A connector maker wants contacts put into moulded carriers without hand work, and others in that trade have asked for the same.
Please design a rotary automated assembly machine as tooling for our standard cabinet; we expect to sell ten a year.

1. Work: push four brass contacts into each carrier. Carriers arrive loose, 15 × 12 × 12 mm, upright corners rounded to 2 mm, with four slots 9 mm deep at 4 mm pitch, each opening to 6.2 × 1.2 mm at the mouth. A contact is 13 × 5.5 × 0.4 mm and needs up to 50 N to seat.
2. Contact supply: strip 24 mm wide, pitch 10 mm, contacts on 2 mm necks of a 5 mm band, which has a 2.1 mm pilot hole under each. Reels are 500 mm across, 38 mm wide, bore 25 mm, up to 10 kg.
3. Output: one finished carrier every 8 s, two shifts a day.
4. Quality: every carrier is checked, and bad ones never reach the trays.
5. Trays: two, each 205 × 304 mm with corners of 6 mm radius, together 2 kg when full. Their rows start 20 mm inside the edge.
6. Size: 2.5 × 2.5 m of floor including reels and feeders, 750 mm above the cabinet's rails, 750 kg without cabinet.
7. Cabinet: top frame 1,500 × 1,210 mm, rails 40 mm wide, fourteen M8 places 22 to 24 mm from the edge. Brackets for a parts feeder lie in front, 58 mm below the rails' top, with four M10 places 349 × 330 mm apart. Our operator post needs a 60 mm hole and four M8 on a 102 mm circle.
8. Supply: 230 V, at most 3 kW; air at 0.5 MPa.
9. Safety: the user builds an interlocked guard round it. After an emergency stop drives and air go dead, and raised tools must stay up.
10. Shipping: tooling and cabinet travel apart; no lead may be plugged in wrongly on site.
11. Price: middle of the market.
12. Making: we mill, turn, grind, cut and bend sheet, weld and wire in house. Castings, printing, heat treatment, coatings and catalogue automation parts can be bought.

## Design

**1. Eight seconds means four insertion stations**

Fetching, cutting and inserting one contact takes about 3.8 s. One station doing all four needs 15 s. Two stations doing two each need 7.6 s even if the dial turns while they fetch, which leaves only 0.4 s in hand. So each contact gets its own station. Loading, rejecting, unloading and checking for an empty nest bring the dial to eight stops of 45°.

**2. The gaps between stations set the dial's size**

The nests sit at radius 250 on a 560 mm dial. At radius 150 a slide's inner post would stand 38 mm from the next cutter's axis, inside its 98 mm square cylinder. At 250 that post clears the cutter's rib by about 20 mm, and its wider foot by about 7 mm.

**3. A cam turns the dial**

A servo turntable needs power to hold position; a barrel cam locks the dial mechanically in dwell.
- Dial and nests have about 0.6 kg m² of inertia.
- The camshaft turns once in 0.5 s and moves the dial during 270° of that, 0.375 s.
- Peak torque with a modified sine cam is 0.6 × 5.53 × 0.785 / 0.375² = 19 N m, against 60 N m rated.

The 20 mm aluminium dial, taken as a strip 100 mm wide and 160 mm long, bends about 0.03 mm under a lift's full 113 N. Steel anvils stand 0.3 mm below it under the insertion stations, so they touch only in a crash.

**4. The strip runs on edge**

A flat strip would need every contact turned upright. On edge, the contact already stands as its slot wants it, and a radial punch cuts it free.
- The punch parts a 2 mm neck: 2 × 0.4 × 300 MPa = 240 N. The knife chops the empty band one pitch on, through the neck's stub and the pilot hole: (11 − 2.1) × 0.4 × 300 MPa = 1,070 N. It leads by 1 mm, so the two cuts don't add.
- A bore of 50 gives 980 N, which is too little. I take bore 80: 2,510 N, which leaves room for worn edges.
- Punch and knife pass the die at 0.02 to 0.05 mm, 5 to 12.5% of the strip's thickness. They run in ground bronze ways, and the ram floats on a shoulder screw so that the cylinder can't push them off line.

A sprung pawl moves the strip with a 12 mm stroke for the 10 mm pitch. A 2 mm pilot with a 0.8 mm nose then takes up 0.6 mm of error before the cut.

**5. A shoulder pushes the contact, because friction can't**

The gripper closes with 11 N. At a friction of 0.15 two faces hold about 3 N, far below 50 N. Each contact finger therefore has a ground shoulder 0.15 mm wide over the contact's top edge: 50 / (2 × 0.15 × 5.5) = 30 MPa, and 68 MPa once the contact bottoms under the lift's full 113 N. The blade below is 1.2 mm thick. Fully open, its outer face is 3.35 mm from the middle and the next contact's face 3.8 mm, so 0.45 mm remains.

The twin-bore lift gives 2π × 6² × 0.5 = 113 N. Its shoulder reaches a seated contact 0.5 mm before the lift's stop, so the contact bottoms first. At full thrust over the innermost slot the inner post carries 113 × 178 / 129 = 156 N at 139.5 mm. Even if it alone resists, its bending lifts the head about 0.26 mm, just over half of that 0.5 mm; the rest is left for the give of slides and joints, which has to be measured.

**6. Servo slides, so four stations are built nearly alike**

The four slots lie at −6, −2, 2 and 6 mm. Air slides would need separate stops for fetching and for each slot. A ball screw slide just gets another taught position.
- Lead 10 at 3,000 rpm gives 500 mm/s.
- Thrust is 2π × 0.32 / 0.010 × 0.9 = 181 N.
- The heaviest axis, the tray shuttle, moves about 8 kg with full trays. At 5 m/s² that takes 40 N.

Six radial slides travel 280 mm; unloader and shuttle travel 500. Two angular contact bearings hold each screw at the motor, and the far bearing has 1 mm to float as the screw warms.

The slot's mouth leaves 0.35 mm each way along the contact's width. Nest play uses 0.1 mm, which leaves 0.25 mm for dial and head. A master carrier in a fixed nest serves for teaching.

**7. Carriers in, good and bad out**

A bowl and a straight vibratory track bring the carriers. An escapement shifts one sideways by 18 mm while its face holds back the next. One loader head places it and a pad seats it, under a top camera.

Lift transmitters report wrong contact heights, and pilot switches wrong strip positions. Marked carriers leave at the sixth stop. At unloading, every remaining carrier stands on a seat between two side cameras that see all four contacts edge-on, then goes to a tray or a reject bin.

**8. Reels overhang the plate's edges**

Wholly inside them they would cover the stations. A 10 kg reel with 5 kg of table and spindle, 295 mm from the post, and the 1.2 kg arm at 172 mm give 9.81 × (15 × 0.295 + 1.2 × 0.172) = 45 N m. The post's 18 mm steel spigot sees 45,000 / 573 = 79 MPa; even tripled by its sharp step, that stays below the 305 MPa at which normalised C45 yields. A felt washer brakes the reel.

**9. One ground plate as datum**

The plate is steel, 24 mm thick and about 340 kg. Aluminium of equal stiffness would be 35 mm and 170 kg, but costs more, and the mass limit allows steel. Cutters, feeds, slide posts, indexer and escapement stand on 6 mm dowels in it. Most removable pieces on two dowels have one round and one oblong hole, so hole spacing can't bind them.

**10. Leads and hoses**

Most cables drop through bushed holes; they end on a junction board or in 18 sockets under the plate, each socket with its coding pin in a different place. Umbilicals loop to the moving heads, and single hoses hang in a bow that straightens as a lift descends. The lifts have pilot check valves with bleed buttons.

**Making, at ten machines a year**

- No casting patterns or moulds: the volume won't repay them.
- Base plate: flame-cut, ground on both faces, drilled and reamed in a jig.
- Posts, housings, saddles, stands and head plates: milled 6061. One post serves 15 places, one coupling housing eight axes, one gripper plate ten lifts. Closed pockets and windows get cutter radii.
- Dial, fixed disc, tray carrier and unloader beam: routed plate; the dial is skimmed flat.
- Punch, die, knife, pawl and fingers: O1 tool steel, milled soft and hardened; cutting edges and contact-gripping faces are ground.
- Slide covers, chain brackets, chutes and bins: laser-cut sheet, bent where needed; bins are welded.
- Spindles, track posts and anvils: turned C45.
- Bought: indexer, gear motor, screw stages, servos, bearings, air parts, feeders, cameras, sensors.

**Assembly and service**

1. Fit sockets, valves and junction board under the plate, and the anvils on top.
2. Set indexer, gear motor, dial, fixed disc and nests.
3. Build each cutter on the bench and set it on its dowels.
4. Set posts, side cameras, track stands and feeds.
5. Fit shuttle, strip tracks with reel arms, escapement and feeders. Peel the feeder shims until each hand-over steps down.
6. Push each finished slide sideways on to its post dowels, the loader first.
7. Fit the top camera; wire, pipe and teach.

Punch, die and knife are screwed on with M4. A whole cutter comes out only after its slide, which overhangs it.

**Check against the brief**

- Four contacts at 50 N: 113 N available; seating to be tested.
- Reel of 10 kg: the spigot holds, at 79 MPa against 305; clamps and sag to be tested.
- 8 s: planned cycle 6.6 s, to be tested. The farthest tray row needs 433 mm of return, 433/500 + 0.1 = 0.97 s of the 1.1 s allowed.
- Two shifts: edge life to be tested.
- Every carrier checked: stations provided; detection to be tested. Contact retention isn't measured.
- Trays: met. Pockets are 206 × 305 mm; rows lie up to 195.5 mm from the middle, and the shuttle reaches 200.
- Floor: met, 2.13 × 2.21 m of 2.5 × 2.5. Height: met, 669 mm above the rails, of 750.
- Mass: 640 kg estimated, to be weighed.
- Cabinet fit: met. The plate is 1,500 × 1,210 mm with fourteen M8 places 22 to 24 mm from its edge; the shelf lies 58 mm down on four M10, 349 × 330 mm apart; the post has its 60 mm hole and four M8 on 102 mm.
- 3 kW: rated loads total about 1.3 kW; input to be measured.
- Air: forces are worked at 0.5 MPa; consumption to be tested.
- Stop: the cabinet's safety relay, not in the model, is to cut the drives and vent the air, while check valves hold the lifts; both to be tested. Venting also slackens the grippers, so a carrier may drop. That stays open: the grippers need closing springs or check valves of their own.
- Guard: the tooling is open and may run only behind the user's.
- Plugs: met, 18 different codes; the cabinet's earth lead is screwed on. The feeders' leads stay wired to the plate's socket, so plate and feeder shelf must travel on one frame. On site that socket, still wired, and the shelf's earth wire are unscrewed from the plate, passed under the cabinet's front rail and screwed back, or the plate would crush them on the rail; whether the socket fits through there is to be tried.
- Price: not costed; parts and hours have to be priced before release.

design.py (build123d, millimetres) builds the pieces and their assembly, and ends with product, the parts list, where each made piece names the folder of its shop programs. Part 1 of 5:

FILE: design.py
"""Eight-station dial machine that inserts four strip contacts into a moulded carrier."""

import math
from collections import defaultdict, namedtuple
from contextlib import contextmanager
from functools import cache

from build123d import *


# Heights count from the top of the base plate. At a station x runs outward from the dial's axis, y anticlockwise.


def pairs(a, b):
    """Four points, mirrored both ways."""
    return [(i * a, j * b) for i in (-1, 1) for j in (-1, 1)]


def circle(radius, count, first=0):
    return [(radius * math.cos(math.radians(first + 360 * k / count)), radius * math.sin(math.radians(first + 360 * k / count))) for k in range(count)]


def shifted(points, a, b):
    return [(p + a, q + b) for p, q in points]


def station(angle, x=0, y=0, z=0):
    return Rot(0, 0, angle) * Pos(x, y, z)


# Screws: ISO 4762, with ISO 273 clearance holes and DIN 974 counterbores; those that turn, strike or shake go in with thread locker
PITCH = {3: 0.5, 4: 0.7, 5: 0.8, 6: 1, 8: 1.25, 10: 1.5}
CLEARANCE = {3: 3.4, 4: 4.5, 5: 5.5, 6: 6.6, 8: 9, 10: 11}
COUNTERBORE = {3: 6.5, 4: 8, 5: 10, 6: 11, 8: 15, 10: 18}
SUNK = {3: 3.4, 4: 4.4, 5: 5.4, 6: 6.5, 8: 8.5}
COUNTERSINK = {6: 13.5, 8: 18}  # ISO 10642
HEAD = {3: 5.5, 4: 7, 5: 8.5, 6: 10, 8: 13, 10: 16}
KEY = {3: 2.5, 4: 3, 5: 4, 6: 5, 8: 6, 10: 8}
DOWEL, PIN, TIGHT, EASY = 4, 6, -0.02, 0.02  # a dowel is pressed into one piece and slips into the other; whole units stand on the larger
DOWEL_RUN = 0.5  # the second dowel of a pair slips into an oblong hole, with this room each way along the line of the two
BEARING_FIT = 0.006  # k5, on a shaft
LEAD_IN = 0.5
EDGE_BREAK, PLATE_CORNER = 0.5, 2  # on the cut edges of the steel plates
LIFT, FEED_STROKE, ESCAPE, OVERTRAVEL = 50, 12, 18, 0.5  # jaws, shoulders and pads meet the work before their stops

# Base plate and bowl shelf
BASE_X, BASE_Y, BASE_T, BASE_CHAMFER = (-655, 845), (-555, 655), 24, 4  # ground on both faces
BASE_BOLTS = [(x, y) for x in (-519, -212, 398, 705) for y in (-533, 633)] + [(x, y) for x in (-633, 821) for y in (-412, 203, 512)]
OPERATOR_POST, OPERATOR_BORE, OPERATOR_BOLTS = (400, -447), 60, circle(51, 4)
CABLE_HOLE, BUSH_BORE = 40, 37
WAY_Y, FEED_HOLE = 138, (519, -166)
CAMERA_HOLES, SHUTTLE_HOLE, SPARE_HOLE, SPARE_TAP = [(304, 317), (310, -308)], (591, 434), (-268, -50), (-19, -452)
SHELF_X, SHELF_Y, SHELF_T, SHELF_TOP = (-368, 21), (-1057, -558), 10, -72
SHELF_BOLTS = [(x, y) for x in (-347, 2) for y in (-591, -921)]  # screwed from below, through the cabinet's brackets
DECK = Pos(0, 0, SHELF_T - SHELF_TOP)

# Indexer and gear motor
INDEXER_HALF, INDEXER_H, INDEXER_FOOT = 108, 125, 15
INDEXER_BOLTS, INDEXER_PINS = pairs(85, 120), [(0, -120), (0, 120)]
CAM_Y, CAM_Z, CAMSHAFT_D, CAMSHAFT_X = -65, 42, 20, (-134, 176)
STOPS = 8
GEAR_X, GEAR_HALF, GEAR_SPIGOT, GEAR_BOLTS = (112, 182), 40, (60, 3), shifted(pairs(28, 28), CAM_Y, CAM_Z)  # it hangs on the indexer's flange, clear of the base plate
GEAR_MOTOR_AXIS = (160, 72)
SWITCH_CAM_X, SWITCH_CAM_T = -123, 12  # it runs over the middle of the switch's face
DWELL_SCREWS = [(CAM_Y - 6, CAM_Z + 42), (CAM_Y + 6, CAM_Z + 42)]

# Dial, fixed disc and nests
DIAL_D, DIAL_Z, DIAL_T, DIAL_BORE = 560, 160, 20, 120.5
DIAL_BOLTS, DIAL_DOWELS = circle(75, 6), circle(75, 2, 30)
DISC_D, DISC_Z, DISC_T, DISC_BORE = 390, 183, 12, 42
DISC_BOLTS, DISC_DOWELS = circle(45, 4), circle(45, 2, 135)
DIAL_PIN_IN = 11  # their dowels are pressed so far into dial and disc, from below
DIAL_TOP, DISC_TOP = DIAL_Z + DIAL_T, DISC_Z + DISC_T
NEST_R, NEST_BASE, NEST_INSERT = 250, (45, 50, 10), (40, 44, 11)
NEST_SCREWS, NEST_DOWELS = [(13, 16), (-13, -16)], [(13, -16), (-13, 16)]
CARRIER, CARRIER_PLAY, POCKET_DEPTH = (15, 12, 12), 0.1, 5  # the workpiece
POCKET, POCKET_R, FUNNEL, FUNNEL_ANGLE = [size + 2 * CARRIER_PLAY for size in CARRIER[:2]], 1.6, 1.5, 30
CARRIER_TOP = DIAL_TOP + NEST_BASE[2] + NEST_INSERT[2] - POCKET_DEPTH + CARRIER[2]
SLOTS, SLOT_DEPTH, CONTACT_T, CONTACT_W, CONTACT_L = (-6, -2, 2, 6), 9, 0.4, 5.5, 13
CONTACT_TOP = CARRIER_TOP - SLOT_DEPTH + CONTACT_L
ANVIL_D, ANVIL_GAP = 25, 0.3  # they catch the dial in a crash, and are ground to length at fitting
NEST_SENSOR, SENSOR_FOOT = station(45, 172, 0, DISC_TOP), (44, 22, 8)
SENSOR_FOOT_SCREWS, BLOCK_SENSOR_SCREWS = [(-15, 0), (-4, 0)], [(-6, 0), (6, 0)]

# Posts
POST, POST_FOOT, POST_SUNK = (15, 35, 360), (75, 20), 9.5
POST_FOOT_SCREWS = [(0, -28.5), (0, 28.5)]
POST_FOOT_PINS, POST_PIN_OUT = [(0, -16), (0, 16)], 7
SLIDE_Z, SLIDE_Y, BACK_T, BACK_H, BACK_SCREW_Y = 320, 110, 12, 70, 15
POST_Y = SLIDE_Y + BACK_T + POST[1] / 2
POST_SCREWS = [(0, SLIDE_Z - BACK_SCREW_Y), (0, SLIDE_Z + BACK_SCREW_Y)]

# Ball screw stage, size 60: x runs toward the motor from the rail's end, z away from the mounting face
SHORT, LONG, LEAD = 350, 570, 10
RAIL_W, RAIL_H, RAIL_WALL, RAIL_FLOOR, RACE_Z = 60, 30, 9, 8, 20
SCREW_Z, BLOCK_L, BLOCK_TOP = 26, 64, 36
BUMPER_D, BUMPER_BORE, BUMPER_T = 32, 20, 3  # a urethane ring round the screw at each end; it passes over the end bearing
RAIL_SCREWS = {length: [(x, y) for x in xs for y in (-15, 15)] for length, xs in ((SHORT, (-68, -293)), (LONG, (-68, -293, -440)))}
RAIL_DOWELS = {length: [(-90, 0), (25 - length, 0)] for length in (SHORT, LONG)}
RAIL_END_SCREWS = [(-25.5, 7), (25.5, 7)]
RAIL_END_DOWELS = [(-12, 4), (12, 4)]  # they put both bearings on the nut's axis
HOUSING_L, HOUSING_W, HOUSING_H, CHAMBER_D = 50, 64, 47, 38
HOUSING_RELIEF = 0.3  # housing, motor plate and end plate hang on the rail, clear of the plate under it
WINDOW_X, SIDE_WINDOW_Z, TOP_WINDOW_Y = (20, 44), (14, 37), (-14, 14)
FIXED_BEARING, FLOATING_BEARING, SEAT_X = (8, 22, 7), (6, 19, 6), 2
RETAINER_X, RETAINER_T, RETAINER_SCREWS = SEAT_X + 2 * FIXED_BEARING[2], 2, [(-15, 0), (15, 0)]
CHAMBER_X = RETAINER_X - 0.3  # the outer rings stand proud even at their least width, so that the retainer clamps them
LOCKNUT_T, COUPLING_X, COUPLING_L = 5.3, 22, 25
MOTOR_PLATE_T, MOTOR_PLATE_SCREWS = 8, [(-25.5, 41.5), (25.5, 41.5)]
MOTOR_SPIGOT = (CHAMBER_D - 0.03, 3)  # centres the motor plate in the chamber
MOTOR_W, MOTOR_L, MOTOR_PILOT, MOTOR_SCREWS = 40, 114, 30, circle(23, 2, 45)  # 40 servo flange, bolt circle 46
MOTOR_X, POWER_PLUG_X, ENCODER_PLUG_X = HOUSING_L + MOTOR_PLATE_T, 55, 105
END_T, END_SEAT = 10, FLOATING_BEARING[2] + 1  # the screw can grow
SADDLE_W, SADDLE_WEB, SADDLE_H, SADDLE_WING = 78, 8, 16, 10
BLOCK_SCREWS, SADDLE_SCREWS = pairs(20, 14), pairs(26, 34)
BLOCK_DOWELS, SADDLE_DOWELS = [(0, -14), (0, 14)], [(-13, -34), (13, 34)]
SADDLE_TOP = BLOCK_TOP + SADDLE_H
COVER_W, COVER_T, COVER_LAP, COVER_SCREW_Y = 55, 2, 16, 18
FLAG, FLAG_SCREWS = (22, 34, 1.5), [(-6, 9), (6, 9)]
FLAG_CRANK = 26  # the shuttle's flag trails, so that its limit trips 3 before the bumper
SENSOR_RAIL_X, SENSOR_RAIL_T, SENSOR_Z = (-160, -35), 6, 8
SENSOR_RAIL_SCREWS, FORKS, FORK_EAR = [(-66, SENSOR_Z), (-154, SENSOR_Z)], (-53, -88, -141), 10.5
BRACKET_T, BRACKET_R = 4, 4
CHAIN_FOOT, CHAIN_FOOT_SCREWS = (36, 22, 18), [(-10, 7), (10, 7)]
CHAIN_BRACKET, CHAIN_BRACKET_Z, CHAIN_BRACKET_SCREWS = (50, 69, 84), 55, [(-15, 12), (15, 12)]
CLAMP_SCREWS, FOOT_CLAMP, BRACKET_CLAMP, HOSE_WINDOW = [(-8, 0), (8, 0)], 19, 78, ((-11, 11), (49, 60))
BRACKET_TIE_HOLE, BEAM_BELOW, BEAM_HOLES = (17, 36), 55, [(x, 15) for x in (-180, -194, -218)]
COUPLER = (36, 30, 22)
HOSE_BOW = 65  # a gripper's hoses and lead hang so far to the side, and straighten as its lift goes down

# Heads: x along the slide, y toward the back plate, z up from the slide's axis
HEAD_PLATE_T, HEAD_PLATE_Z, HEAD_PITCH = 10, (-52, 83), 96
TABLE_W, TABLE_L, TABLE_BODY, TABLE_T = 40, 96, 18, 10
TABLE_MOUNT, TABLE_SCREWS = [(0, 30), (0, 75)], [(-13, 58), (13, 58)]
MOUNT_DOWELS, TABLE_DOWELS = [(0, 18), (0, 87)], [(0, 14), (0, 58)]
GRIPPER_PLATE, GRIPPER_PLATE_Z = (38, 12), (4, 67)
TIP_Z = 252  # raised finger tips
TIP_DROP = SLIDE_Z + HEAD_PLATE_Z[0] - TIP_Z
GRIPPER_T, GRIPPER_SCREWS, JAW_STROKE = 16, [(-8, 52), (8, 52)], 2
JAW_X, JAW_Z, FINGER_SCREW_Z, FINGER_W, FINGER_T = (5, 10), 16, 22, 7, 3
BLADE_T, SHOULDER, SHOULDER_Z = 1.2, 0.15, CONTACT_TOP + LIFT - OVERTRAVEL - TIP_Z  # of a contact finger

Slide = namedtuple("Slide", "name angle root length carriage posts foot back plate heads bracket way", defaults=(0, 330))
INSERTING = dict(root=548, length=SHORT, carriage=NEST_R, posts=(422, 293), foot=348, back="Back plate")
SLIDES = [
    Slide("insert 1", 225, plate="Twin head plate", heads=[(0, "Tan gripper plate", "Contact finger"), (-HEAD_PITCH, "Tan gripper plate", "Setting pad")], bracket=-35, **INSERTING),
    Slide("insert 2", 180, plate="Head plate", heads=[(0, "Gripper plate", "Contact finger")], **INSERTING),
    Slide("insert 3", 135, plate="Head plate", heads=[(0, "Gripper plate", "Contact finger")], **INSERTING),
    Slide("insert 4", 90, plate="Head plate", heads=[(0, "Gripper plate", "Contact finger")], **INSERTING),
    Slide("reject", 45, plate="Head plate", heads=[(0, "White gripper plate", "Carrier finger")], **INSERTING),
    Slide("load", 270, 486, SHORT, NEST_R - HEAD_PITCH / 2, (440, 293), 345, "Loader back plate", "Loader head plate",
          [(-HEAD_PITCH / 2, "Lilac gripper plate", "Carrier finger"), (HEAD_PITCH / 2, "Cyan gripper plate", "Seating pad")]),
    Slide("unload", 0, 817, LONG, NEST_R + HEAD_PITCH / 2, (826, 281), 318, "Unloader beam", "Unloader head plate",
          [(-HEAD_PITCH / 2, "Lilac gripper plate", "Carrier finger"), (HEAD_PITCH / 2, "Lilac gripper plate", "Carrier finger")], way=310),
]
FIRST, SECOND, LOADER, UNLOADER = SLIDES[0], SLIDES[1], SLIDES[5], SLIDES[6]
CUTTERS = [slide.angle for slide in SLIDES[:4]]
PARKED_NEST = station(FIRST.angle, NEST_R - HEAD_PITCH, 0, DISC_TOP)  # holds a master carrier for teaching

# Cutter: x outward from the wall's inner face
WALL_R, WALL = 360, (15, 146, 246)
WALL_NOTCH, WALL_RECESS, TIE_SADDLE, TIE_SADDLE_AT = ((-4, 20), 4), ((-23, -9), 29, 2), (12, 34, 6), (27, 229)
CUT_Z, PUNCH_STROKE = 197, 10
CYLINDER_W, CYLINDER_L, CYLINDER_BOLTS = 98, 66, pairs(38.5, 38.5)  # compact cylinder, bore 80, for four M10 through bolts
CYLINDER_SUNK = 13.5
RIB_T, RIB_H, RIB_Y, RIB_SCREW_Z, RIB_FOOT_SCREWS, RIB_FOOT = 15, 236, 62.5, (56, 112, 168, 224), [(-64, 0), (-49, 0)], 20
ISLAND, ISLAND_SCREWS, ISLAND_AT = (42, 90, 34), [(0, -39), (0, 39)], (-22, 115)
VALVES, VALVE_PORTS = [11 * (k - 2.5) for k in range(6)], (4, 15)
STAND_X, STAND_Y, STAND_H = (15, 137), (-28, 10), 170
STAND_SCREWS = [(-9, 40), (-9, 120)]
STAND_PINS = [(35, -9), (120, -9)]
STRIP_R, STRIP_H, BAND_H, STRIP_GAP, PILOT_STROKE = 463, 24, 5, 0.6, 5  # the strip runs on edge
FEED_PITCH, NECK_W = 10, 2  # each contact stands on a neck of the strip's band
SHEAR_Z = CARRIER_TOP - SLOT_DEPTH - 2 * OVERTRAVEL  # on the lift's stop the finger's shoulder is clear of a contact here, and past a seated one's top
STRIP_X, STRIP_Z = STRIP_R - WALL_R, SHEAR_Z + CONTACT_L - STRIP_H
PILOT_Z, FLARE = STRIP_Z + BAND_H / 2, (2, 8)  # each mouth on the strip's way opens so far, over such a length
SHEAR_GAP, WAY_PLAY = 0.02, 0.03  # the ground ways stand proud of the die's edges, so punch and knife pass these at 0.02 to 0.05
RAM_X, RAM_Y, RAM_H, RAM_WEB, RAM_FLOAT = (20, 54), (-24, 16), 42, 10, 0.1
PUNCH_X, PUNCH_W, PUNCH_T, PUNCH_SCREWS = 40, 6, 6, [(47, -19.5), (47, -11.5)]
PUNCH_Z, PUNCH_ENTRY = SHEAR_Z + SHEAR_GAP + WAY_PLAY / 2, 0.3  # past the die's edge; the punch is ground to length at fitting
PUNCH_END = STRIP_X + STRIP_GAP / 2 + PUNCH_ENTRY - PUNCH_STROKE
GUIDE_L, GUIDE_SIDE, DIE_L, DIE_H = 23, STAND_Y[1] + SHEAR_GAP, STAND_X[1] - STRIP_X, SHEAR_Z - STAND_H
GUIDE_H = DIE_H + SHEAR_GAP + PUNCH_T
KNIFE_X, KNIFE_Y, KNIFE_Z, KNIFE_T = (26, 66, PUNCH_END + 1), GUIDE_SIDE + WAY_PLAY / 2, (172, STRIP_Z - 2, SHEAR_Z + 3), 6
KNIFE_SCREWS, KEEPER, KEEPER_SCREWS = [(33, 178), (47, 178)], (-23, -5, 3), [(-17, -6.5), (-17, 6.5)]
GIB_T, GIB_SCREWS = 12, [(-18, 7), (-6, 7)]
GUIDE_SCREWS, DIE_SCREWS = [(-17, -21), (-6.5, -21)], [(7, -21), (18, -21)]
GUIDE_DOWELS, DIE_DOWELS = [(-12, -13), (-12, 5)], [(6, -10), (19, 5)]
LEDGE_RAMP = [(STAND_Y[0] + k * FLARE[1], STRIP_Z - STAND_H - (2 - k) * FLARE[0]) for k in (0, 2)]  # lifts the strip's end on to the guide's ledge
LEDGE_GAP = 0.15  # the ledge ends so far short of the die, which stands on dowels of its own
PILOT_SCREWS = [(-13, -8.5), (13, -8.5)]
PILOT_PIN, PILOT_HEAD, PILOT_TIP = (2, 8), (6, 10), 1  # its nose tapers to 0.8, and takes up 0.6 of a wrong pitch
PILOT_ROD_END = PILOT_TIP + PILOT_PIN[1] + 3 - DIE_L
PLUNGER_L, PLUNGER_NOSE = 15, 2
CATCH_X, CATCH_Y, CATCH_H, CATCH_Z, CATCH_SCREWS = (4, 20), (-4, 9.5), 9, 4, [(8, 5.5), (16, 5.5)]  # its plunger holds the cut contact against the punch
CHUTE, CHUTE_T, CHUTE_ANGLE, CHUTE_X, CHUTE_SCREWS = (26, 13, 21), 1.5, 55, (66, 104), [(-7, 6), (7, 6)]  # the bin lifts out under them
CHUTE_Z = STAND_H - 1
GUARD, GUARD_AT, GUARD_SCREWS = (15, 58, 24), (136, 145), [(6, 7), (6, 18)]  # stops the scrap that the knife throws

# Bins: length at the floor and at the rim, width, height
BIN, HOPPER, BIN_T, BIN_SEAM = (96, 114, 64, 130), (90, 132, 90, 205), 1, 0.25
FRAME_RIM, FRAME_T, FRAME_PLAY, REJECT_R = 10, 6, 1, 348
BINS = [(station(angle, 460, 55), "Bin", BIN) for angle in CUTTERS] + [(Pos(440, -10) * Rot(0, 0, 90), "Bin", BIN), (station(45, REJECT_R) * Rot(0, 0, 90), "Hopper", HOPPER)]

# Strip feed: x from the strip's line
FEED_Y, FEED_FOOT_X, FEED_BODY_X, FEED_W, FEED_FOOT, FEED_H = -85, (-35, 52), (-20, 34), 110, 25, 135
FEED_PINS = [(7, -35), (7, 35)]
FEED_SCREWS = [(x, y) for x in (-27.5, 43) for y in (-45, 45)]
FEED_TABLE = (9, 43)
FEED_PLATE_X, FEED_PLATE_Y, FEED_PLATE_T = (-13, 35), (-31, 41), 12
FEED_PLATE_Z = FEED_H + TABLE_BODY + TABLE_T
HOLDER_X, HOLDER_Y, HOLDER_H, HOLDER_SCREWS = (-13, 27), (-8, 39), 18, [(-7.5, 0), (-7.5, 31)]
HOLDER_SLOT = (-0.4, 2.2)  # its near wall backs the band against the pawl's spring
PAWL_HALF, PAWL_L, PAWL_T, PAWL_TIP_T, PAWL_WALL, PAWL_STOP = 5, 24, 5.8, 4, 12, (6.5, -9)  # its tip passes 1 clear of band and contact
PIVOT_L = 6  # the shoulder of a stock screw 4 x 6, on which the pawl swings free
PAWL_ROOT_R = 0.5  # against cracks in the quench
PAWL_AT = (9, -4 * FEED_PITCH - NECK_W / 2 - FEED_STROKE - PAWL_L - FEED_Y)  # its stroke ends with the fourth neck on pitch
PAWL_SWING = round(math.degrees(math.asin(PAWL_WALL / math.hypot(PAWL_L, PAWL_HALF)) - math.atan2(PAWL_HALF, PAWL_L)), 1)
SPRING_Y, SPRING_SEATS, SPRING_D, SPRING_WIRE, SPRING_FREE = 15, (3.5, 15), 3.6, 0.4, 15

# Strip track
FOOT_BAR_W, FOOT_BAR_Y, FOOT_BAR_T = 52, (-440, -147), 25
FOOT_BAR_SCREWS = [(x, y) for x in (-15, 15) for y in (-183, -255, -425)]
ROD_D, TRACK_POSTS = 20, [(0, -162), (0, -386)]
SPIGOT_D, SPIGOT_FIT, SPIGOT_L = 18, 0.04, FOOT_BAR_T - 1  # the posts are pressed into the foot bar
TRACK_HALF, TRACK_Y, TRACK_STEP, TRACK_T, CHEEK_T, TRACK_GAP = 22, (-405, -128), (15, -324), 10, 7, 0.8
BEND_R, BEND_ANGLE, BEND_L = 60, 38, 17  # the strip of an empty reel comes in round this curve without taking a set
TRACK_Z = STRIP_Z - TRACK_T
INNER_CHEEK_SCREWS, OUTER_CHEEK_SCREWS = [(-11, -140), (-11, -205), (-11, -385)], [(11, -140), (11, -205), (11, -305)]
STRIP_SENSORS, PROBE_BLOCK, PROBE_SCREWS = [(-14, -279), (14, -247)], (16, 24, 12), [(0, -8), (0, 8)]  # one sees the strip's end, one counts its contacts
DRAG_AT, DRAG_THREAD, DRAG_PRESS = (-222, CHEEK_T / 2), 14, 0.25  # a plunger in the outer cheek presses the band against the inner one
PROBE_L, PROBE_X = 24, 11.3

# Reel stand: x from the outer track post toward the reel
REEL_ANGLE, REEL_REACH = -41.5, 295
SUPPORT_H, SUPPORT_FOOT, SUPPORT_SCREWS, FLANGE_SCREWS, FLANGE_T = 31, 10, (-21, 21), [(-24, 0), (24, 0)], 8  # SK20 and SHF20
REEL_SUPPORTS, REEL_BRACKET_T, REEL_BRACKET_W, REEL_BRACKET_Z = (40, 110), 12, 70, (28, 156)
ARM_W, ARM_Z, ARM_SCREWS = 45, (118, 156), [(-13, 144), (13, 144)]
REEL_BEARING, ARM_LIP, FELT_D, FELT_T, DRAG_WASHER_T = (20, 32, 7), 3, 40, 2.3, 4  # the felt as it is squeezed
SPINDLE_D, SPINDLE_TOP, COLLAR_D, COLLAR_T = 25, 237, 50, 14
REEL_D, REEL_Z, REEL_FLANGE, REEL_H, REEL_TABLE_T = 500, 184, 3, 38, 8
HUB_D, HUB_SCREWS, SPINDLE_PLAY, SPINDLE_SHOULDER = 70, circle(26, 3, 60), 0.06, 23
HUB_SEAT_D, HUB_Z = 30, REEL_Z - REEL_TABLE_T - COLLAR_T  # the hub stands on a collar of the spindle

# Escapement: x outward
ESCAPEMENT_Y = -11
ESCAPEMENT = station(LOADER.angle, 350, ESCAPEMENT_Y)
ESCAPEMENT_FOOT, ESCAPEMENT_SCREWS, PILLARS, PILLAR_D = (68, 88, 12), pairs(25, 35), [(0, -22), (0, 22)], 30
ESCAPEMENT_PINS = [(-25, 0), (25, 0)]
ESCAPEMENT_X, ESCAPEMENT_W, ESCAPEMENT_Z = (-54, 34), 92, (148, 160)
LINE_Y, LINE_W, LINE_Z, GROOVE_W, GROOVE_DEPTH = -ESCAPE - ESCAPEMENT_Y, 20, (188, 200), 12.4, 4
ESCAPEMENT_TABLE = (-32, LINE_Y + TABLE_SCREWS[0][1])
PICK_X = NEST_R + HEAD_PITCH + ESCAPEMENT.position.Y
GATE_X = (PICK_X - CARRIER[0] / 2, PICK_X + CARRIER[0] / 2)  # the pocket takes one carrier, and the shuttle's face holds back the next
SHUTTLE_X, SHUTTLE_Y = (-52, GATE_X[1] - 0.2), (-25, 14)
ENTRY_X, ENTRY_SCREWS = (GATE_X[1] + 0.4, 109), [(14, 0), (27, 0)]
ENTRY_FLOOR, LINEAR_FLOOR, OUTLET_FLOOR = (LINE_Z[1] - GROOVE_DEPTH + 0.5 * n for n in (1, 2, 3))  # each hand-over steps down
MOUTH = (1.5, 6)  # and enters a groove that opens so far, over such a length
POCKET_SENSOR_X = -31  # sees that a carrier is right in before the shuttle moves
GATE_BLOCKS, GATE_BLOCK_H = [(22, LINE_Y - 25), (22, LINE_Y + 31)], 48

# Bowl and linear feeder
BOWL_AT, BOWL_FEET, BOWL_Z = (-200, -900), circle(115, 3, 90), 105
BOWL_STEPS, LEDGE_R, LEDGE_W, LEDGE_RISE, LEDGE_DROP = [(148, 28), (156, 56), (163, 72), (169, 95)], 138, 14, 28, 1
BOWL_FLOOR = OUTLET_FLOOR + LEDGE_DROP - 2 * LEDGE_RISE - BOWL_Z  # each half turn steps down on to the next, and the last on to the outlet
SHIM_D, SHIM_T = 20, 2  # peeled at fitting, until the hand-overs have their steps
LINEAR_AT, LINEAR_SCREWS, LINEAR_FOOT, LINEAR_Z = (-ESCAPE, -660), pairs(24, 84), 16, 28
LINEAR_TRACK_Y, LINEAR_TRACK_SCREWS = (-152, 200), [(0, -60), (0, 60)]
LID_X, LID_Y, LID_T, LID_FOOT, LID_SCREWS = (-6, 6), (-137, 200), 6, ((10.5, 18.5), (-55, 55)), [(14.5, y) for y in (-40, 0, 40)]
LID_Z = LINEAR_FLOOR + CARRIER[2] + 1 - LINE_Z[0]
RISER_T, FEEDER_RISER, SHUTTLE_RISER = 25, (70, LINEAR_Z - SHIM_T - SHELF_TOP, 11, 24, 37), (100, 80, 22, 42, 39)  # width, height, foot screws, top screws, counterbores

# Tray shuttle
SHUTTLE = Pos(647, 290, SHUTTLE_RISER[1] + BACK_T) * Rot(0, 0, 90)
SHUTTLE_RISERS, SHUTTLE_CARRIAGE, TRAY_OFFSET = (-30, -520), -463, -49  # the trays' outer rows lie 200 from their middle, which travels from -294 to 206
SPACER_X, SPACER_W, SPACER_T = (-80, 92), 100, 34
TRAY_PLATE, TRAY_FLOOR, TRAY_RIM, TRAY_SCREWS, TRAY_DOWELS = (452, 325, 15), 9, 10, pairs(66, 42), [(-66, 0), (66, 0)]
TRAYS, TRAY = [(side * TRAY_PLATE[0] / 4, 0) for side in (-1, 1)], (TRAY_PLATE[0] / 2 - 2 * TRAY_RIM, TRAY_PLATE[1] - 2 * TRAY_RIM)
TRAY_R, TRAY_LEAD_IN, TRAY_VENTS = 5.5, 2, [(-73, 123), (-67, 147)]
TRAY_NOTCH, TRAY_SENSORS, TRAY_SENSOR_SCREWS = (82, 146), [(-40, -157.5, 0), (-221, 120, 90)], [(-16, 0), (16, 0)]
TRAY_LEAD_HOLE = 3  # each sensor's lead goes down through the carrier, clear of the unloader's post

# Cameras
SEAT_X_AT, SEAT_STAND_X, SEAT_STAND, SEAT_FOOT_SCREWS = NEST_R + HEAD_PITCH, 328, (76, 44, 190), [(-51, 0), (51, 0)]
LAMP_AT, LAMP_SCREWS = (-24, 175), [(-10, 0), (10, 0)]
SIDE_CAMERA_W, SIDE_CAMERA_L, SIDE_CAMERA_Y, SIDE_CAMERA_Z, SIDE_CAMERA_SCREWS = 44, 56, 290, 205, (10, 35)
CAMERA_RAIL_X, CAMERA_RAIL_T, CAMERA_POST_Y, CAMERA_POST_L, CAMERA_SUPPORT_Z = SEAT_X_AT + SIDE_CAMERA_W / 2, 12, 276, 150, 120
TOP_POST_AT, TOP_POST_L, HANGER_X, HANGER_Z = (-37, -153), 450, 34, (480, 622)
CROSS_CLAMP, CROSS_CLAMP_Z, TOP_SUPPORTS = ((-22, 56), 32, 20), 590, (494, 570)
TOP_PLATE, TOP_PLATE_Z, FOCUS, FOCUS_Z, FOCUS_SCREWS = (10, 60), (482, 610), (31, 40, 50), 540, [(-8, 17), (8, 17)]
TOP_MOUNT, TOP_MOUNT_Z, TOP_CAMERA_W, TOP_CAMERA_Z, TOP_CAMERA_SCREWS = (10, 40), (495, 614), 29, 500, [(-9, 12), (9, 12)]
C_MOUNT = (25.4, 0.794)  # 1 in, 32 threads
LIGHT_REACH, LIGHT_D, LIGHT_ARM_T, LIGHT_SCREWS = NEST_R + TOP_POST_AT[1], 72, 6, [(0, -27), (0, 27)]
CHECK_POST_R, CHECK_ARM_Z, CHECK_ARM_W, CHECK_CAMERA, CHECK_SCREWS = 330, (290, 355), 54, (32, 50, 57), [(-18, 335), (18, 335)]
CHECK = station(315, CHECK_POST_R)

# Electrics under the base plate: they and their plugs lie inside the cabinet's top rails of 40 by 40, on which its rim is bolted
CONNECTOR, CONNECTOR_SCREWS, CONNECTOR_OFF = (40, 70, 36), [(0, -42), (0, 42)], 120
CODES, CODING_PIN = [(6 * k, z) for z in (13, 27) for k in range(-4, 5)], (2.5, 9)  # each socket has its pin in another hole, and takes its own lead only
BOARD_AT, BOARD, BOARD_SCREWS, BOARD_SPACER = (130, 0), (84, 160, 1.6), [(x, y) for x in (-36, 36) for y in (-74, 0, 74)], 10
BOARD_PLUGS = [(side * 35, y) for side in (-1, 1) for y in (-54, -20, 20, 54)]
UNDER_Z, DEEP_Z = -48, -72
UNDER_ISLANDS = {slide.name: station(slide.angle, slide.way, WAY_Y - 125, -BASE_T) * Rot(180, 0, 0) for slide in SLIDES[4:]}
WAYS = {slide.name: station(slide.angle, slide.way, WAY_Y) for slide in SLIDES}  # each hole's x points to its connector
WAYS[LOADER.name] *= Rot(0, 0, 45)  # its plug clears the front rail
WAYS |= {f"feed {n}": station(angle, *FEED_HOLE) * Rot(0, 0, 90) for n, angle in enumerate(CUTTERS, 1)}
WAYS |= {"far camera": Pos(*CAMERA_HOLES[0]) * Rot(0, 0, 15), "near camera": Pos(*CAMERA_HOLES[1]), "shuttle": Pos(*SHUTTLE_HOLE), "centre": Rot(0, 0, 120), "dwell": Pos(*SPARE_HOLE) * Rot(0, 0, -15)}
FEEDER_WAY, DRIVE_WAY = Pos(-110, -570) * Rot(0, 0, 90), Pos(400, 230)
EARTH_STUD, SHELF_STUD, EARTH_BAR_AT, EARTH_BAR, EARTH_BAR_SCREWS = (-20, -430), (-83, -575), (-30, -400), (50, 10, 10), [(-20, 0), (20, 0)]

# ---------------------------------------------------------------- Features

Features = namedtuple("Features", "blank holes flanges")
FEATURES = {}  # for each piece: its shape before drilling, its holes and its bent flanges
SIDES = {"+x": (1, 0, 0), "-x": (-1, 0, 0), "+y": (0, 1, 0), "-y": (0, -1, 0), "+z": (0, 0, 1), "-z": (0, 0, -1)}
CUT = Mode.SUBTRACT


def about(size):
    return (-size / 2, size / 2)


def point_on(axis, level, point):
    spot = list(point)
    spot.insert("xyz".index(axis), level)
    return tuple(spot)


def on(side, level, points=((0, 0),)):
    """Places on the face that looks toward side; points are its two other coordinates, in the order x, y, z."""
    return [Plane(point_on(side[1], level, point), x_dir=(0, 1, 0) if side[1] == "x" else (1, 0, 0), z_dir=SIDES[side]).location for point in points]


def seen_from(place, points):
    """Points of a placed pattern, in plan."""
    return [tuple((place * Pos(*point)).position)[:2] for point in points]


def pad(x, y, z, mode=Mode.ADD):
    with Locations((x[0], y[0], z[0])):
        Box(x[1] - x[0], y[1] - y[0], z[1] - z[0], align=Align.MIN, mode=mode)


def boss(axis, d, span, points=((0, 0),), mode=Mode.ADD):
    with Locations(*on("+" + axis, span[0], points)):
        Cylinder(d / 2, span[1] - span[0], align=(Align.CENTER, Align.CENTER, Align.MIN), mode=mode)


def outline(axis, level, corners):
    """A sketch square to the axis; a corner's third number is its radius."""
    face = Face(Wire.make_polygon([point_on(axis, level, corner[:2]) for corner in corners]))
    for corner in corners:
        if len(corner) > 2:
            face = face.fillet_2d(corner[2], [face.vertices().sort_by_distance(point_on(axis, level, corner[:2]))[0]])
    return face


def profile(axis, span, corners, mode=Mode.ADD):
    extrude(outline(axis, span[0], corners), span[1] - span[0], dir=SIDES["+" + axis], mode=mode)


def rounded(a, b, radius):
    return [(a[0], b[0], radius), (a[1], b[0], radius), (a[1], b[1], radius), (a[0], b[1], radius)]


def turned(corners, mode=Mode.ADD):
    """A half section (radius, z), revolved about z."""
    revolve(outline("y", 0, corners), Axis.Z, mode=mode)


def features(p):
    if not hasattr(p, "features"):
        p.features = Features([], [], [])
    return p.features


def hole(p, places, kind, d, depth, through, steps, **more):
    if not features(p).blank:
        features(p).blank.append(p.part)
    features(p).holes.extend(dict(at=tuple(place.position), out=tuple(place.z_axis.direction), kind=kind, d=d, depth=depth, through=through, **more) for place in places)
    with Locations(*places):
        for size, deep in steps:
            Hole(size / 2, deep)


def drilled(p, places, d, depth, through=False):
    hole(p, places, "drill", d, depth, through, [(d, depth)])


def reamed(p, places, d, depth, through=False):
    hole(p, places, "ream", d, depth, through, [(d, depth)] + [(round(d - 0.2, 1), depth + 1)] * (not through))


def hole_and_slot(p, places, d, depth, through=False):
    """The first dowel locates in a round hole; the second only clocks, in an oblong one that points at the first."""
    first, second = places
    face = Plane(second.position, x_dir=first.position - second.position, z_dir=second.z_axis.direction)
    reamed(p, [first], d, depth, through)
    hole(p, [second], "slot", d, depth, through, [], along=tuple(face.x_dir))
    with BuildSketch(face, mode=Mode.PRIVATE) as slot:
        SlotCenterToCenter(2 * DOWEL_RUN, d)
    extrude(slot.sketch, -depth, mode=CUT)


def bored(p, places, d, depth, through=False):
    """An H7 seat with a flat shoulder and a lead-in."""
    hole(p, places, "bore", d, depth, through, [(d, depth)])
    lead_in(places, d)


def lead_in(places, d, size=LEAD_IN):
    with Locations(*places):
        Cone(d / 2, d / 2 + size, size, align=(Align.CENTER, Align.CENTER, Align.MAX), mode=CUT)


def funnel(points, size, radius, top, depth, angle):
    """The lead-in of pockets with round corners."""
    with BuildSketch(Plane.XY.offset(top - depth), mode=Mode.PRIVATE) as rim:
        with Locations(*points):
            RectangleRounded(*size, radius)
    extrude(rim.sketch, depth, taper=-angle, mode=CUT)


def mouth(place, height):
    """The flare of a carriers' groove that begins at the place, and runs along its x."""
    half, (wider, length) = GROOVE_W / 2, MOUTH
    extrude(place * outline("z", 0, [(0, -half - wider), (length, -half), (length, half), (0, half + wider)]), height, dir=SIDES["+z"], mode=CUT)


def recessed(p, places, d, depth):
    hole(p, places, "flat", d, depth, False, [(d, depth)])


def tapped(p, places, m, depth, through=False):
    hole(p, places, "tap", m, depth, through, [(m, depth)] + [(round(m - PITCH[m], 1), depth + 2 * PITCH[m])] * (not through))


def cleared(p, places, m, depth, sunk=0):
    hole(p, places, "clear", CLEARANCE[m], depth, True, [(CLEARANCE[m], depth)] + [(COUNTERBORE[m], sunk)] * bool(sunk), sunk=sunk, head=COUNTERBORE[m])


def countersunk(p, places, m, depth):
    head = COUNTERSINK[m]
    hole(p, places, "clear", CLEARANCE[m], depth, True, [(CLEARANCE[m], depth)], countersink=head)
    with Locations(*places):
        Cone(0, head / 2, head / 2, align=(Align.CENTER, Align.CENTER, Align.MAX), mode=CUT)


def flange(p, a, b, t, radius, angle, length):
    """Bends a flange up from the sheet's edge a to b; the sheet lies on z = 0, left of that edge."""
    if not features(p).blank:
        features(p).blank.append(p.part)
    features(p).flanges.append(dict(a=a, b=b, radius=radius, angle=angle, length=length))
    along = Vector(*b) - Vector(*a)
    hinge = Axis((*a, t + radius), -along)
    edge = Face(Wire.make_polygon([(*a, 0), (*b, 0), (*b, t), (*a, t)]))
    revolve(edge, hinge, angle)
    extrude(edge.rotate(hinge, angle), length, dir=along.cross(Vector(0, 0, 1)).rotate(hinge, angle).normalized())


def finished(p):
    part = p.part
    FEATURES[part] = Features((features(p).blank or [part])[0], features(p).holes, features(p).flanges)
    return part


# ---------------------------------------------------------------- Base and dial

def frame_screws(size):
    x, y = size[0] / 2 + FRAME_PLAY + FRAME_RIM / 2, size[2] / 2 + FRAME_PLAY + FRAME_RIM / 2
    return pairs(x, y)


def posts():
    return [station(slide.angle, r, POST_Y) for slide in SLIDES for r in slide.posts] + [CHECK * Rot(0, 0, -90)]


def camera_feet():
    return [Pos(CAMERA_RAIL_X - SUPPORT_H, side * CAMERA_POST_Y) * Rot(0, 0, 90 - 90 * side) for side in (-1, 1)]


def shuttle_risers():
    return [SHUTTLE * Pos(x, 0, -BACK_T - SHUTTLE_RISER[1]) * Rot(0, 0, 90) for x in SHUTTLE_RISERS]


def feeder_risers():
    return [Pos(LINEAR_AT[0], LINEAR_AT[1] + y, SHELF_TOP) for x, y in LINEAR_SCREWS[:2]]


def either_side(x):
    return [(-x, 0), (x, 0)]


def connectors():
    return [way * Pos(CONNECTOR_OFF, 0, -BASE_T) * Rot(180, 0, 0) for way in [*WAYS.values(), FEEDER_WAY, DRIVE_WAY]]


def base_openings():
    return {CABLE_HOLE: [tuple(way.position)[:2] for way in WAYS.values()], OPERATOR_BORE: [OPERATOR_POST]}


@cache
def make_base_plate():
    m6 = [(place, POST_FOOT_SCREWS) for place in posts()] + [(place, FLANGE_SCREWS) for place in camera_feet()]
    m6 += [(place, either_side(SHUTTLE_RISER[2])) for place in shuttle_risers()] + [(Pos(SEAT_STAND_X, 0), SEAT_FOOT_SCREWS)]
    pins = [(place, POST_FOOT_PINS) for place in posts()] + [(Pos(), INDEXER_PINS), (ESCAPEMENT, ESCAPEMENT_PINS)]
    for angle in CUTTERS:
        m6 += [(station(angle, WALL_R, y), RIB_FOOT_SCREWS) for y in (-RIB_Y, RIB_Y)]
        m6 += [(station(angle, STRIP_R, FEED_Y), FEED_SCREWS), (station(angle, STRIP_R), FOOT_BAR_SCREWS)]
        pins += [(station(angle, WALL_R), STAND_PINS), (station(angle, STRIP_R, FEED_Y), FEED_PINS)]
    m4 = [(place, frame_screws(size)) for place, name, size in BINS]
    under = [(place, CONNECTOR_SCREWS) for place in connectors()] + [(place, ISLAND_SCREWS) for place in UNDER_ISLANDS.values()] + [(Pos(*EARTH_BAR_AT), EARTH_BAR_SCREWS)]
    with BuildPart() as p:
        pad(BASE_X, BASE_Y, (-BASE_T, 0))
        chamfer(p.faces().sort_by(Axis.Z)[-1].edges(), BASE_CHAMFER)
        profile("z", (-BASE_T, 0), rounded(BASE_X, BASE_Y, PLATE_CORNER), Mode.INTERSECT)
        chamfer(p.faces().sort_by(Axis.Z)[0].edges(), EDGE_BREAK)
        for d, points in base_openings().items():
            drilled(p, on("+z", 0, points), d, BASE_T, True)
            lead_in(on("+z", 0, points) + on("-z", -BASE_T, points), d, EDGE_BREAK)
        countersunk(p, on("+z", 0, BASE_BOLTS), 8, BASE_T)  # too large to counterbore on the mill
        cleared(p, on("-z", -BASE_T, [point for angle in CUTTERS for point in circle(NEST_R, 1, angle)]), 8, BASE_T)  # anvil screws
        tapped(p, on("+z", 0, INDEXER_BOLTS + shifted(OPERATOR_BOLTS, *OPERATOR_POST) + [SPARE_TAP]), 8, 17)
        tapped(p, on("+z", 0, [point for place, pattern in m6 for point in seen_from(place, pattern)]), 6, 14)
        reamed(p, on("+z", 0, [point for place, pattern in pins for point in seen_from(place, pattern)]), PIN + TIGHT, BASE_T, True)
        tapped(p, on("+z", 0, seen_from(ESCAPEMENT, ESCAPEMENT_SCREWS)), 5, 12)
        tapped(p, on("+z", 0, [point for place, pattern in m4 for point in seen_from(place, pattern)]), 4, 8)
        tapped(p, on("-z", -BASE_T, [point for place, pattern in under for point in seen_from(place, pattern)] + [EARTH_STUD]), 4, 8)
        tapped(p, on("-z", -BASE_T, shifted(BOARD_SCREWS, *BOARD_AT)), 3, 7)
    return finished(p)


@cache
def make_bowl_shelf():
    with BuildPart() as p:
        profile("z", (-SHELF_T, 0), rounded(SHELF_X, SHELF_Y, PLATE_CORNER))
        chamfer(p.faces().filter_by(Axis.Z).edges(), EDGE_BREAK)
        tapped(p, on("+z", 0, SHELF_BOLTS), 10, SHELF_T, True)
        tapped(p, on("+z", 0, [SHELF_STUD]), 4, SHELF_T, True)  # for the earth wire, its seat masked from the paint
        countersunk(p, on("-z", -SHELF_T, shifted(BOWL_FEET, *BOWL_AT)), 6, SHELF_T)
        tapped(p, on("+z", 0, [point for place in feeder_risers() for point in seen_from(place, either_side(FEEDER_RISER[2]))]), 6, SHELF_T, True)
    return finished(p)


def nest_holes(p, places, top, depth=10):
    tapped(p, on("+z", top, [point for place in places for point in seen_from(place, NEST_SCREWS)]), 4, depth, depth == top)
    reamed(p, on("+z", top, [point for place in places for point in seen_from(place, NEST_DOWELS)]), DOWEL + TIGHT, 8)


def nests():
    return [station(360 / STOPS * k, NEST_R, 0, DIAL_TOP) for k in range(STOPS)]


@cache
def make_dial():
    with BuildPart() as p:
        with BuildSketch():
            Circle(DIAL_D / 2)
            Circle(DIAL_BORE / 2, mode=CUT)  # clears the indexer's spigot; two dowels locate the dial
        extrude(amount=DIAL_T)
        cleared(p, on("+z", DIAL_T, DIAL_BOLTS), 8, DIAL_T, SUNK[8])
        reamed(p, on("+z", DIAL_T, DIAL_DOWELS), PIN + TIGHT, DIAL_T, True)
        nest_holes(p, nests(), DIAL_T)
    return finished(p)


def top_post_foot():
    return Pos(*TOP_POST_AT, DISC_TOP) * Rot(0, 0, 90)


@cache
def make_fixed_disc():
    with BuildPart() as p:
        with BuildSketch():
            Circle(DISC_D / 2)
            Circle(DISC_BORE / 2, mode=CUT)
        extrude(amount=DISC_T)
        cleared(p, on("+z", DISC_T, DISC_BOLTS), 6, DISC_T, SUNK[6])
        reamed(p, on("+z", DISC_T, DISC_DOWELS), PIN + TIGHT, DISC_T, True)
        nest_holes(p, [PARKED_NEST], DISC_T, DISC_T)
        tapped(p, on("+z", DISC_T, seen_from(top_post_foot(), FLANGE_SCREWS)), 6, DISC_T, True)
        tapped(p, on("+z", DISC_T, seen_from(NEST_SENSOR, SENSOR_FOOT_SCREWS)), 4, DISC_T, True)
    return finished(p)


@cache
def make_nest_base():
    x, y, t = NEST_BASE
    with BuildPart() as p:
        with BuildSketch():
            RectangleRounded(x, y, 1.5)
        extrude(amount=t)
        cleared(p, on("+z", t, NEST_SCREWS), 4, t)
        hole_and_slot(p, on("+z", t, NEST_DOWELS), DOWEL + EASY, t, True)
    return finished(p)


@cache
def make_nest_insert():
    x, y, t = NEST_INSERT
    with BuildPart() as p:
        with BuildSketch():
            RectangleRounded(x, y, 2)
        extrude(amount=t)
        with BuildSketch(Plane.XY.offset(t)):
            RectangleRounded(*POCKET, POCKET_R)  # round corners
        extrude(amount=-POCKET_DEPTH, mode=CUT)
        pad(about(x), about(FINGER_W + 1), (t - 2, t), CUT)  # room for the fingers' tips
        pad(about(7), about(y), (t - 2, t), CUT)  # line of sight
        cleared(p, on("+z", t, NEST_SCREWS), 4, t, SUNK[4])
        hole_and_slot(p, on("+z", t, NEST_DOWELS), DOWEL + EASY, t, True)
        funnel([(0, 0)], POCKET, POCKET_R, t, FUNNEL, FUNNEL_ANGLE)
    return finished(p)


def rod(d, length, bottom=0, top=0):
    """A round post with chamfered ends, tapped as given."""
    with BuildPart() as p:
        turned([(0, 0), (d / 2 - LEAD_IN, 0), (d / 2, LEAD_IN), (d / 2, length - LEAD_IN), (d / 2 - LEAD_IN, length), (0, length)])
        if bottom:
            tapped(p, on("-z", 0), bottom, 2.5 * bottom)
        if top:
            tapped(p, on("+z", length), top, 2.5 * top)
    return finished(p)


@cache
def make_anvil():
    return rod(ANVIL_D, DIAL_Z - ANVIL_GAP, bottom=8)


@cache
def make_switch_cam():
    with BuildPart() as p:
        with BuildSketch():
            Circle(22)
            with BuildSketch(mode=Mode.PRIVATE) as lobe:
                Circle(27)
                Polygon((0, 0), (40, 40), (-40, 40), align=None, mode=Mode.INTERSECT)
            add(lobe.sketch)
            fillet(vertices().filter_by(lambda v: 10 < v.Y < 17), 3.2)
        extrude(amount=SWITCH_CAM_T)
        bored(p, on("+z", SWITCH_CAM_T), CAMSHAFT_D + 0.05, SWITCH_CAM_T, True)
        tapped(p, on("-x", -22, [(0, SWITCH_CAM_T / 2)]), 5, 13, True)
    return finished(p)


@cache
def make_sensor_foot():
    x, y, t = SENSOR_FOOT
    with BuildPart() as p:
        with BuildSketch():
            RectangleRounded(x, y, 1.5)
        extrude(amount=t)
        cleared(p, on("+z", t, SENSOR_FOOT_SCREWS), 4, t, SUNK[4])
        tapped(p, on("+z", t, [(16, y) for y, x in BLOCK_SENSOR_SCREWS]), 3, t, True)
    return finished(p)


# ---------------------------------------------------------------- Slides

def tee(width, height, foot, foot_height, radius):
    """The outline of an upright with a foot."""
    half = [(foot / 2, 0), (foot / 2, foot_height), (width / 2, foot_height, radius), (width / 2, height)]
    return half + [(-corner[0], *corner[1:]) for corner in half[::-1]]


@cache
def make_post():
    t, width, height = POST
    with BuildPart() as p:
        profile("x", about(t), tee(width, height, *POST_FOOT, 4.5))
        cleared(p, on("+z", POST_FOOT[1], POST_FOOT_SCREWS), 6, POST_FOOT[1])
        cleared(p, on("+y", width / 2, POST_SCREWS), 6, width, POST_SUNK)
        hole(p, on("-z", 0, POST_FOOT_PINS), "ream", PIN + EASY, 11, False, [(PIN + EASY, 12)])  # reamed in a jig, as deep as it is drilled
        reamed(p, on("-y", -width / 2, [(0, SLIDE_Z)]), PIN + TIGHT, 14)
        tapped(p, on("+z", height), 5, 10)
        tapped(p, on("+y", width / 2, [(0, 260)]), 4, 8)  # for a cable tie's saddle
    return finished(p)

def back_plate_holes(p, slide):
    cleared(p, on("-z", -BACK_T, RAIL_SCREWS[slide.length]), 4, BACK_T, SUNK[4])
    reamed(p, on("-z", -BACK_T, RAIL_DOWELS[slide.length]), DOWEL + TIGHT, BACK_T, True)
    reamed(p, on("-z", -BACK_T, [(r - slide.root, 0) for r in slide.posts]), PIN + EASY, BACK_T, True)
    tapped(p, on("-z", -BACK_T, [(r - slide.root, y) for r in slide.posts for y in (-BACK_SCREW_Y, BACK_SCREW_Y)]), 6, BACK_T, True)
    tapped(p, on("-z", -BACK_T, [(slide.foot - slide.root + x, 0) for x, y in CHAIN_FOOT_SCREWS]), 4, BACK_T, True)


def back_plate(slide):
    with BuildPart() as p:
        pad((-SHORT - END_T, HOUSING_L), about(BACK_H), (-BACK_T, 0))
        back_plate_holes(p, slide)
    return finished(p)


@cache
def make_back_plate():
    return back_plate(FIRST)


@cache
def make_loader_back_plate():
    return back_plate(LOADER)


@cache
def make_unloader_beam():
    """A rib runs along its lower edge, as far as the outer post."""
    inner, outer, rib, half = -LONG - END_T, HOUSING_L + 15, UNLOADER.posts[0] - UNLOADER.root + POST[0] / 2, BACK_H / 2
    with BuildPart() as p:
        profile("z", (-BACK_T, 0), [(inner, -BEAM_BELOW), (rib, -BEAM_BELOW), (rib, -half, 5.5), (outer, -half), (outer, half), (inner, half)])
        pad((inner, outer), (-BEAM_BELOW, -half), (-BACK_T, 2 - BACK_T), CUT)
        back_plate_holes(p, UNLOADER)
        tapped(p, on("-z", -BACK_T, BEAM_HOLES), 4, BACK_T, True)  # for cable ties
    return finished(p)


@cache
def make_shuttle_bed():
    with BuildPart() as p:
        pad((-LONG - END_T, HOUSING_L), about(SHUTTLE_RISER[0]), (-BACK_T, 0))
        cleared(p, on("-z", -BACK_T, RAIL_SCREWS[LONG]), 4, BACK_T, SUNK[4])
        reamed(p, on("-z", -BACK_T, RAIL_DOWELS[LONG]), DOWEL + TIGHT, BACK_T, True)
        cleared(p, on("+z", 0, [(x, side * SHUTTLE_RISER[3]) for x in SHUTTLE_RISERS for side in (-1, 1)]), 6, BACK_T)
    return finished(p)


def cover_screws(x):
    return [(x, -COVER_SCREW_Y), (x, COVER_SCREW_Y)]


@cache
def make_coupling_housing():
    half, axis = HOUSING_W / 2, [(0, SCREW_Z)]
    with BuildPart() as p:
        pad((0, HOUSING_L), (-half, half), (HOUSING_RELIEF, HOUSING_H))
        for span in ((-half, -13), (13, half)):
            profile("y", span, rounded(WINDOW_X, SIDE_WINDOW_Z, 4.5), CUT)
        profile("z", (HOUSING_H - 10, HOUSING_H), rounded(WINDOW_X, TOP_WINDOW_Y, 4.5), CUT)
        bored(p, on("+x", HOUSING_L, axis), CHAMBER_D, HOUSING_L - CHAMBER_X)
        bored(p, on("+x", CHAMBER_X, axis), FIXED_BEARING[1], CHAMBER_X - SEAT_X)
        drilled(p, on("+x", SEAT_X, axis), 18, SEAT_X, True)
        tapped(p, on("-x", 0, shifted(RETAINER_SCREWS, 0, SCREW_Z)), 3, CHAMBER_X, True)
        cleared(p, on("+x", HOUSING_L, RAIL_END_SCREWS), 5, HOUSING_L)
        hole_and_slot(p, on("-x", 0, RAIL_END_DOWELS), DOWEL + EASY, 6)
        tapped(p, on("+x", HOUSING_L, MOTOR_PLATE_SCREWS), 4, 9.5)
        tapped(p, on("+z", HOUSING_H, cover_screws(COVER_LAP / 2)), 3, 7.5)
    return finished(p)


@cache
def make_bearing_retainer():
    with BuildPart() as p:
        with BuildSketch():
            Circle(CHAMBER_D / 2 - 0.3)
            Circle(9, mode=CUT)
        extrude(amount=RETAINER_T)
        cleared(p, on("+z", RETAINER_T, RETAINER_SCREWS), 3, RETAINER_T)
    return finished(p)


@cache
def make_motor_plate():
    axis = [(0, SCREW_Z)]
    with BuildPart() as p:
        profile("x", (0, MOTOR_PLATE_T), rounded(about(HOUSING_W - 2), (HOUSING_RELIEF, HOUSING_H), 2))
        boss("x", MOTOR_SPIGOT[0], (-MOTOR_SPIGOT[1], 0), axis)
        bored(p, on("-x", -MOTOR_SPIGOT[1], axis), MOTOR_PILOT, MOTOR_SPIGOT[1] + MOTOR_PLATE_T, True)
        lead_in(on("+x", MOTOR_PLATE_T, axis), MOTOR_PILOT)
        tapped(p, on("+x", MOTOR_PLATE_T, shifted(MOTOR_SCREWS, 0, SCREW_Z)), 4, MOTOR_PLATE_T, True)
        cleared(p, on("+x", MOTOR_PLATE_T, RAIL_END_SCREWS), 5, MOTOR_PLATE_T)
        cleared(p, on("+x", MOTOR_PLATE_T, MOTOR_PLATE_SCREWS), 4, MOTOR_PLATE_T)
    return finished(p)


@cache
def make_end_plate():
    with BuildPart() as p:
        pad((-END_T, 0), about(BACK_H), (HOUSING_RELIEF, HOUSING_H))
        bored(p, on("+x", 0, [(0, SCREW_Z)]), FLOATING_BEARING[1], END_SEAT)
        drilled(p, on("+x", -END_SEAT, [(0, SCREW_Z)]), 13, END_T - END_SEAT, True)
        hole_and_slot(p, on("+x", 0, RAIL_END_DOWELS), DOWEL + EASY, 6)
        cleared(p, on("-x", -END_T, RAIL_END_SCREWS), 5, END_T, SUNK[5])
        tapped(p, on("+z", HOUSING_H, cover_screws(-END_T / 2)), 3, 7.5)
    return finished(p)


@cache
def make_saddle():
    with BuildPart() as p:
        pad(about(BLOCK_L), about(SADDLE_W), (0, SADDLE_H))
        pad(about(BLOCK_L), about(SADDLE_W - 2 * SADDLE_WING), (SADDLE_WEB, SADDLE_H), CUT)  # the cover passes through
        cleared(p, on("+z", SADDLE_WEB, BLOCK_SCREWS), 4, SADDLE_WEB, SUNK[4])
        hole_and_slot(p, on("+z", SADDLE_WEB, BLOCK_DOWELS), DOWEL + EASY, SADDLE_WEB, True)
        tapped(p, on("+z", SADDLE_H, SADDLE_SCREWS), 4, 9)
        reamed(p, on("+z", SADDLE_H, SADDLE_DOWELS), DOWEL + TIGHT, 8)
        tapped(p, on("+y", SADDLE_W / 2, FLAG_SCREWS), 3, 6)
    return finished(p)


def cover(length):
    with BuildPart() as p:
        profile("z", (0, COVER_T), rounded((-length - END_T, COVER_LAP), about(COVER_W), 1))
        cleared(p, on("+z", COVER_T, cover_screws(COVER_LAP / 2) + cover_screws(-length - END_T / 2)), 3, COVER_T)
    return finished(p)


@cache
def make_short_cover():
    return cover(SHORT)


@cache
def make_long_cover():
    return cover(LONG)


@cache
def make_flag():
    width, length, t = FLAG
    with BuildPart() as p:
        profile("z", (0, t), rounded(about(width), (SADDLE_H - 2 - length, SADDLE_H - 2), 1))
        cleared(p, on("+z", t, FLAG_SCREWS), 3, t)
    return finished(p)


@cache
def make_shuttle_flag():
    (width, length, t), top, neck = FLAG, SADDLE_H - 2, 4
    near, far = FLAG_CRANK - width / 2, FLAG_CRANK + width / 2
    with BuildPart() as p:
        profile("z", (0, t), [(-width / 2, neck, 1), (near, neck, 1), (near, top - length, 1), (far, top - length, 1), (far, top, 1), (-width / 2, top, 1)])
        cleared(p, on("+z", t, FLAG_SCREWS), 3, t)
    return finished(p)


@cache
def make_sensor_rail():
    with BuildPart() as p:
        pad(SENSOR_RAIL_X, (0, SENSOR_RAIL_T), (SENSOR_Z - 6, SENSOR_Z + 6))
        cleared(p, on("+y", SENSOR_RAIL_T, SENSOR_RAIL_SCREWS), 3, SENSOR_RAIL_T, SUNK[3])
        tapped(p, on("+y", SENSOR_RAIL_T, [(x + FORK_EAR, SENSOR_Z) for x in FORKS]), 3, SENSOR_RAIL_T, True)
    return finished(p)


def angle_bracket(size, screws, chain_z, window=None, tie_hole=None):
    """A leg with two screws, and a shelf with two holes for the umbilical's end."""
    width, leg, shelf = size
    with BuildPart() as p:
        pad(about(width), (0, leg), (0, BRACKET_T))
        if window:
            profile("z", (0, BRACKET_T), rounded(*window, 5), CUT)  # for the hoses
        flange(p, (width / 2, leg), (-width / 2, leg), BRACKET_T, BRACKET_R, 90, shelf)
        cleared(p, on("+z", BRACKET_T, screws), 4, BRACKET_T)
        cleared(p, on("+y", leg + BRACKET_T + BRACKET_R, shifted(CLAMP_SCREWS, 0, chain_z)), 4, BRACKET_T)
        if tie_hole:
            drilled(p, on("+y", leg + BRACKET_T + BRACKET_R, [tie_hole]), 8, BRACKET_T, True)
    return finished(p)


@cache
def make_chain_foot():
    return angle_bracket(CHAIN_FOOT, CHAIN_FOOT_SCREWS, FOOT_CLAMP)


@cache
def make_chain_bracket():
    return angle_bracket(CHAIN_BRACKET, CHAIN_BRACKET_SCREWS, BRACKET_CLAMP, HOSE_WINDOW, BRACKET_TIE_HOLE)


# ---------------------------------------------------------------- Heads

def head_plate(slide, x, top=HEAD_PLATE_Z[1]):
    with BuildPart() as p:
        pad(x, (-HEAD_PLATE_T, 0), (HEAD_PLATE_Z[0], top))
        cleared(p, on("-y", -HEAD_PLATE_T, SADDLE_SCREWS), 4, HEAD_PLATE_T, SUNK[4])
        tapped(p, on("-y", -HEAD_PLATE_T, [point for head in slide.heads for point in shifted(TABLE_MOUNT, head[0], HEAD_PLATE_Z[0])]), 4, HEAD_PLATE_T, True)
        hole_and_slot(p, on("-y", -HEAD_PLATE_T, SADDLE_DOWELS), DOWEL + EASY, HEAD_PLATE_T, True)
        reamed(p, on("-y", -HEAD_PLATE_T, [point for head in slide.heads for point in shifted(MOUNT_DOWELS, head[0], HEAD_PLATE_Z[0])]), DOWEL + TIGHT, HEAD_PLATE_T, True)
        tapped(p, on("-y", -HEAD_PLATE_T, shifted(CHAIN_BRACKET_SCREWS, slide.bracket, CHAIN_BRACKET_Z)), 4, HEAD_PLATE_T, True)
    return finished(p)


@cache
def make_head_plate():
    return head_plate(SECOND, about(BLOCK_L))


@cache
def make_twin_head_plate():
    return head_plate(FIRST, (-HEAD_PITCH - TABLE_W / 2, BLOCK_L / 2))


@cache
def make_loader_head_plate():
    return head_plate(LOADER, (-92, 80), 98)
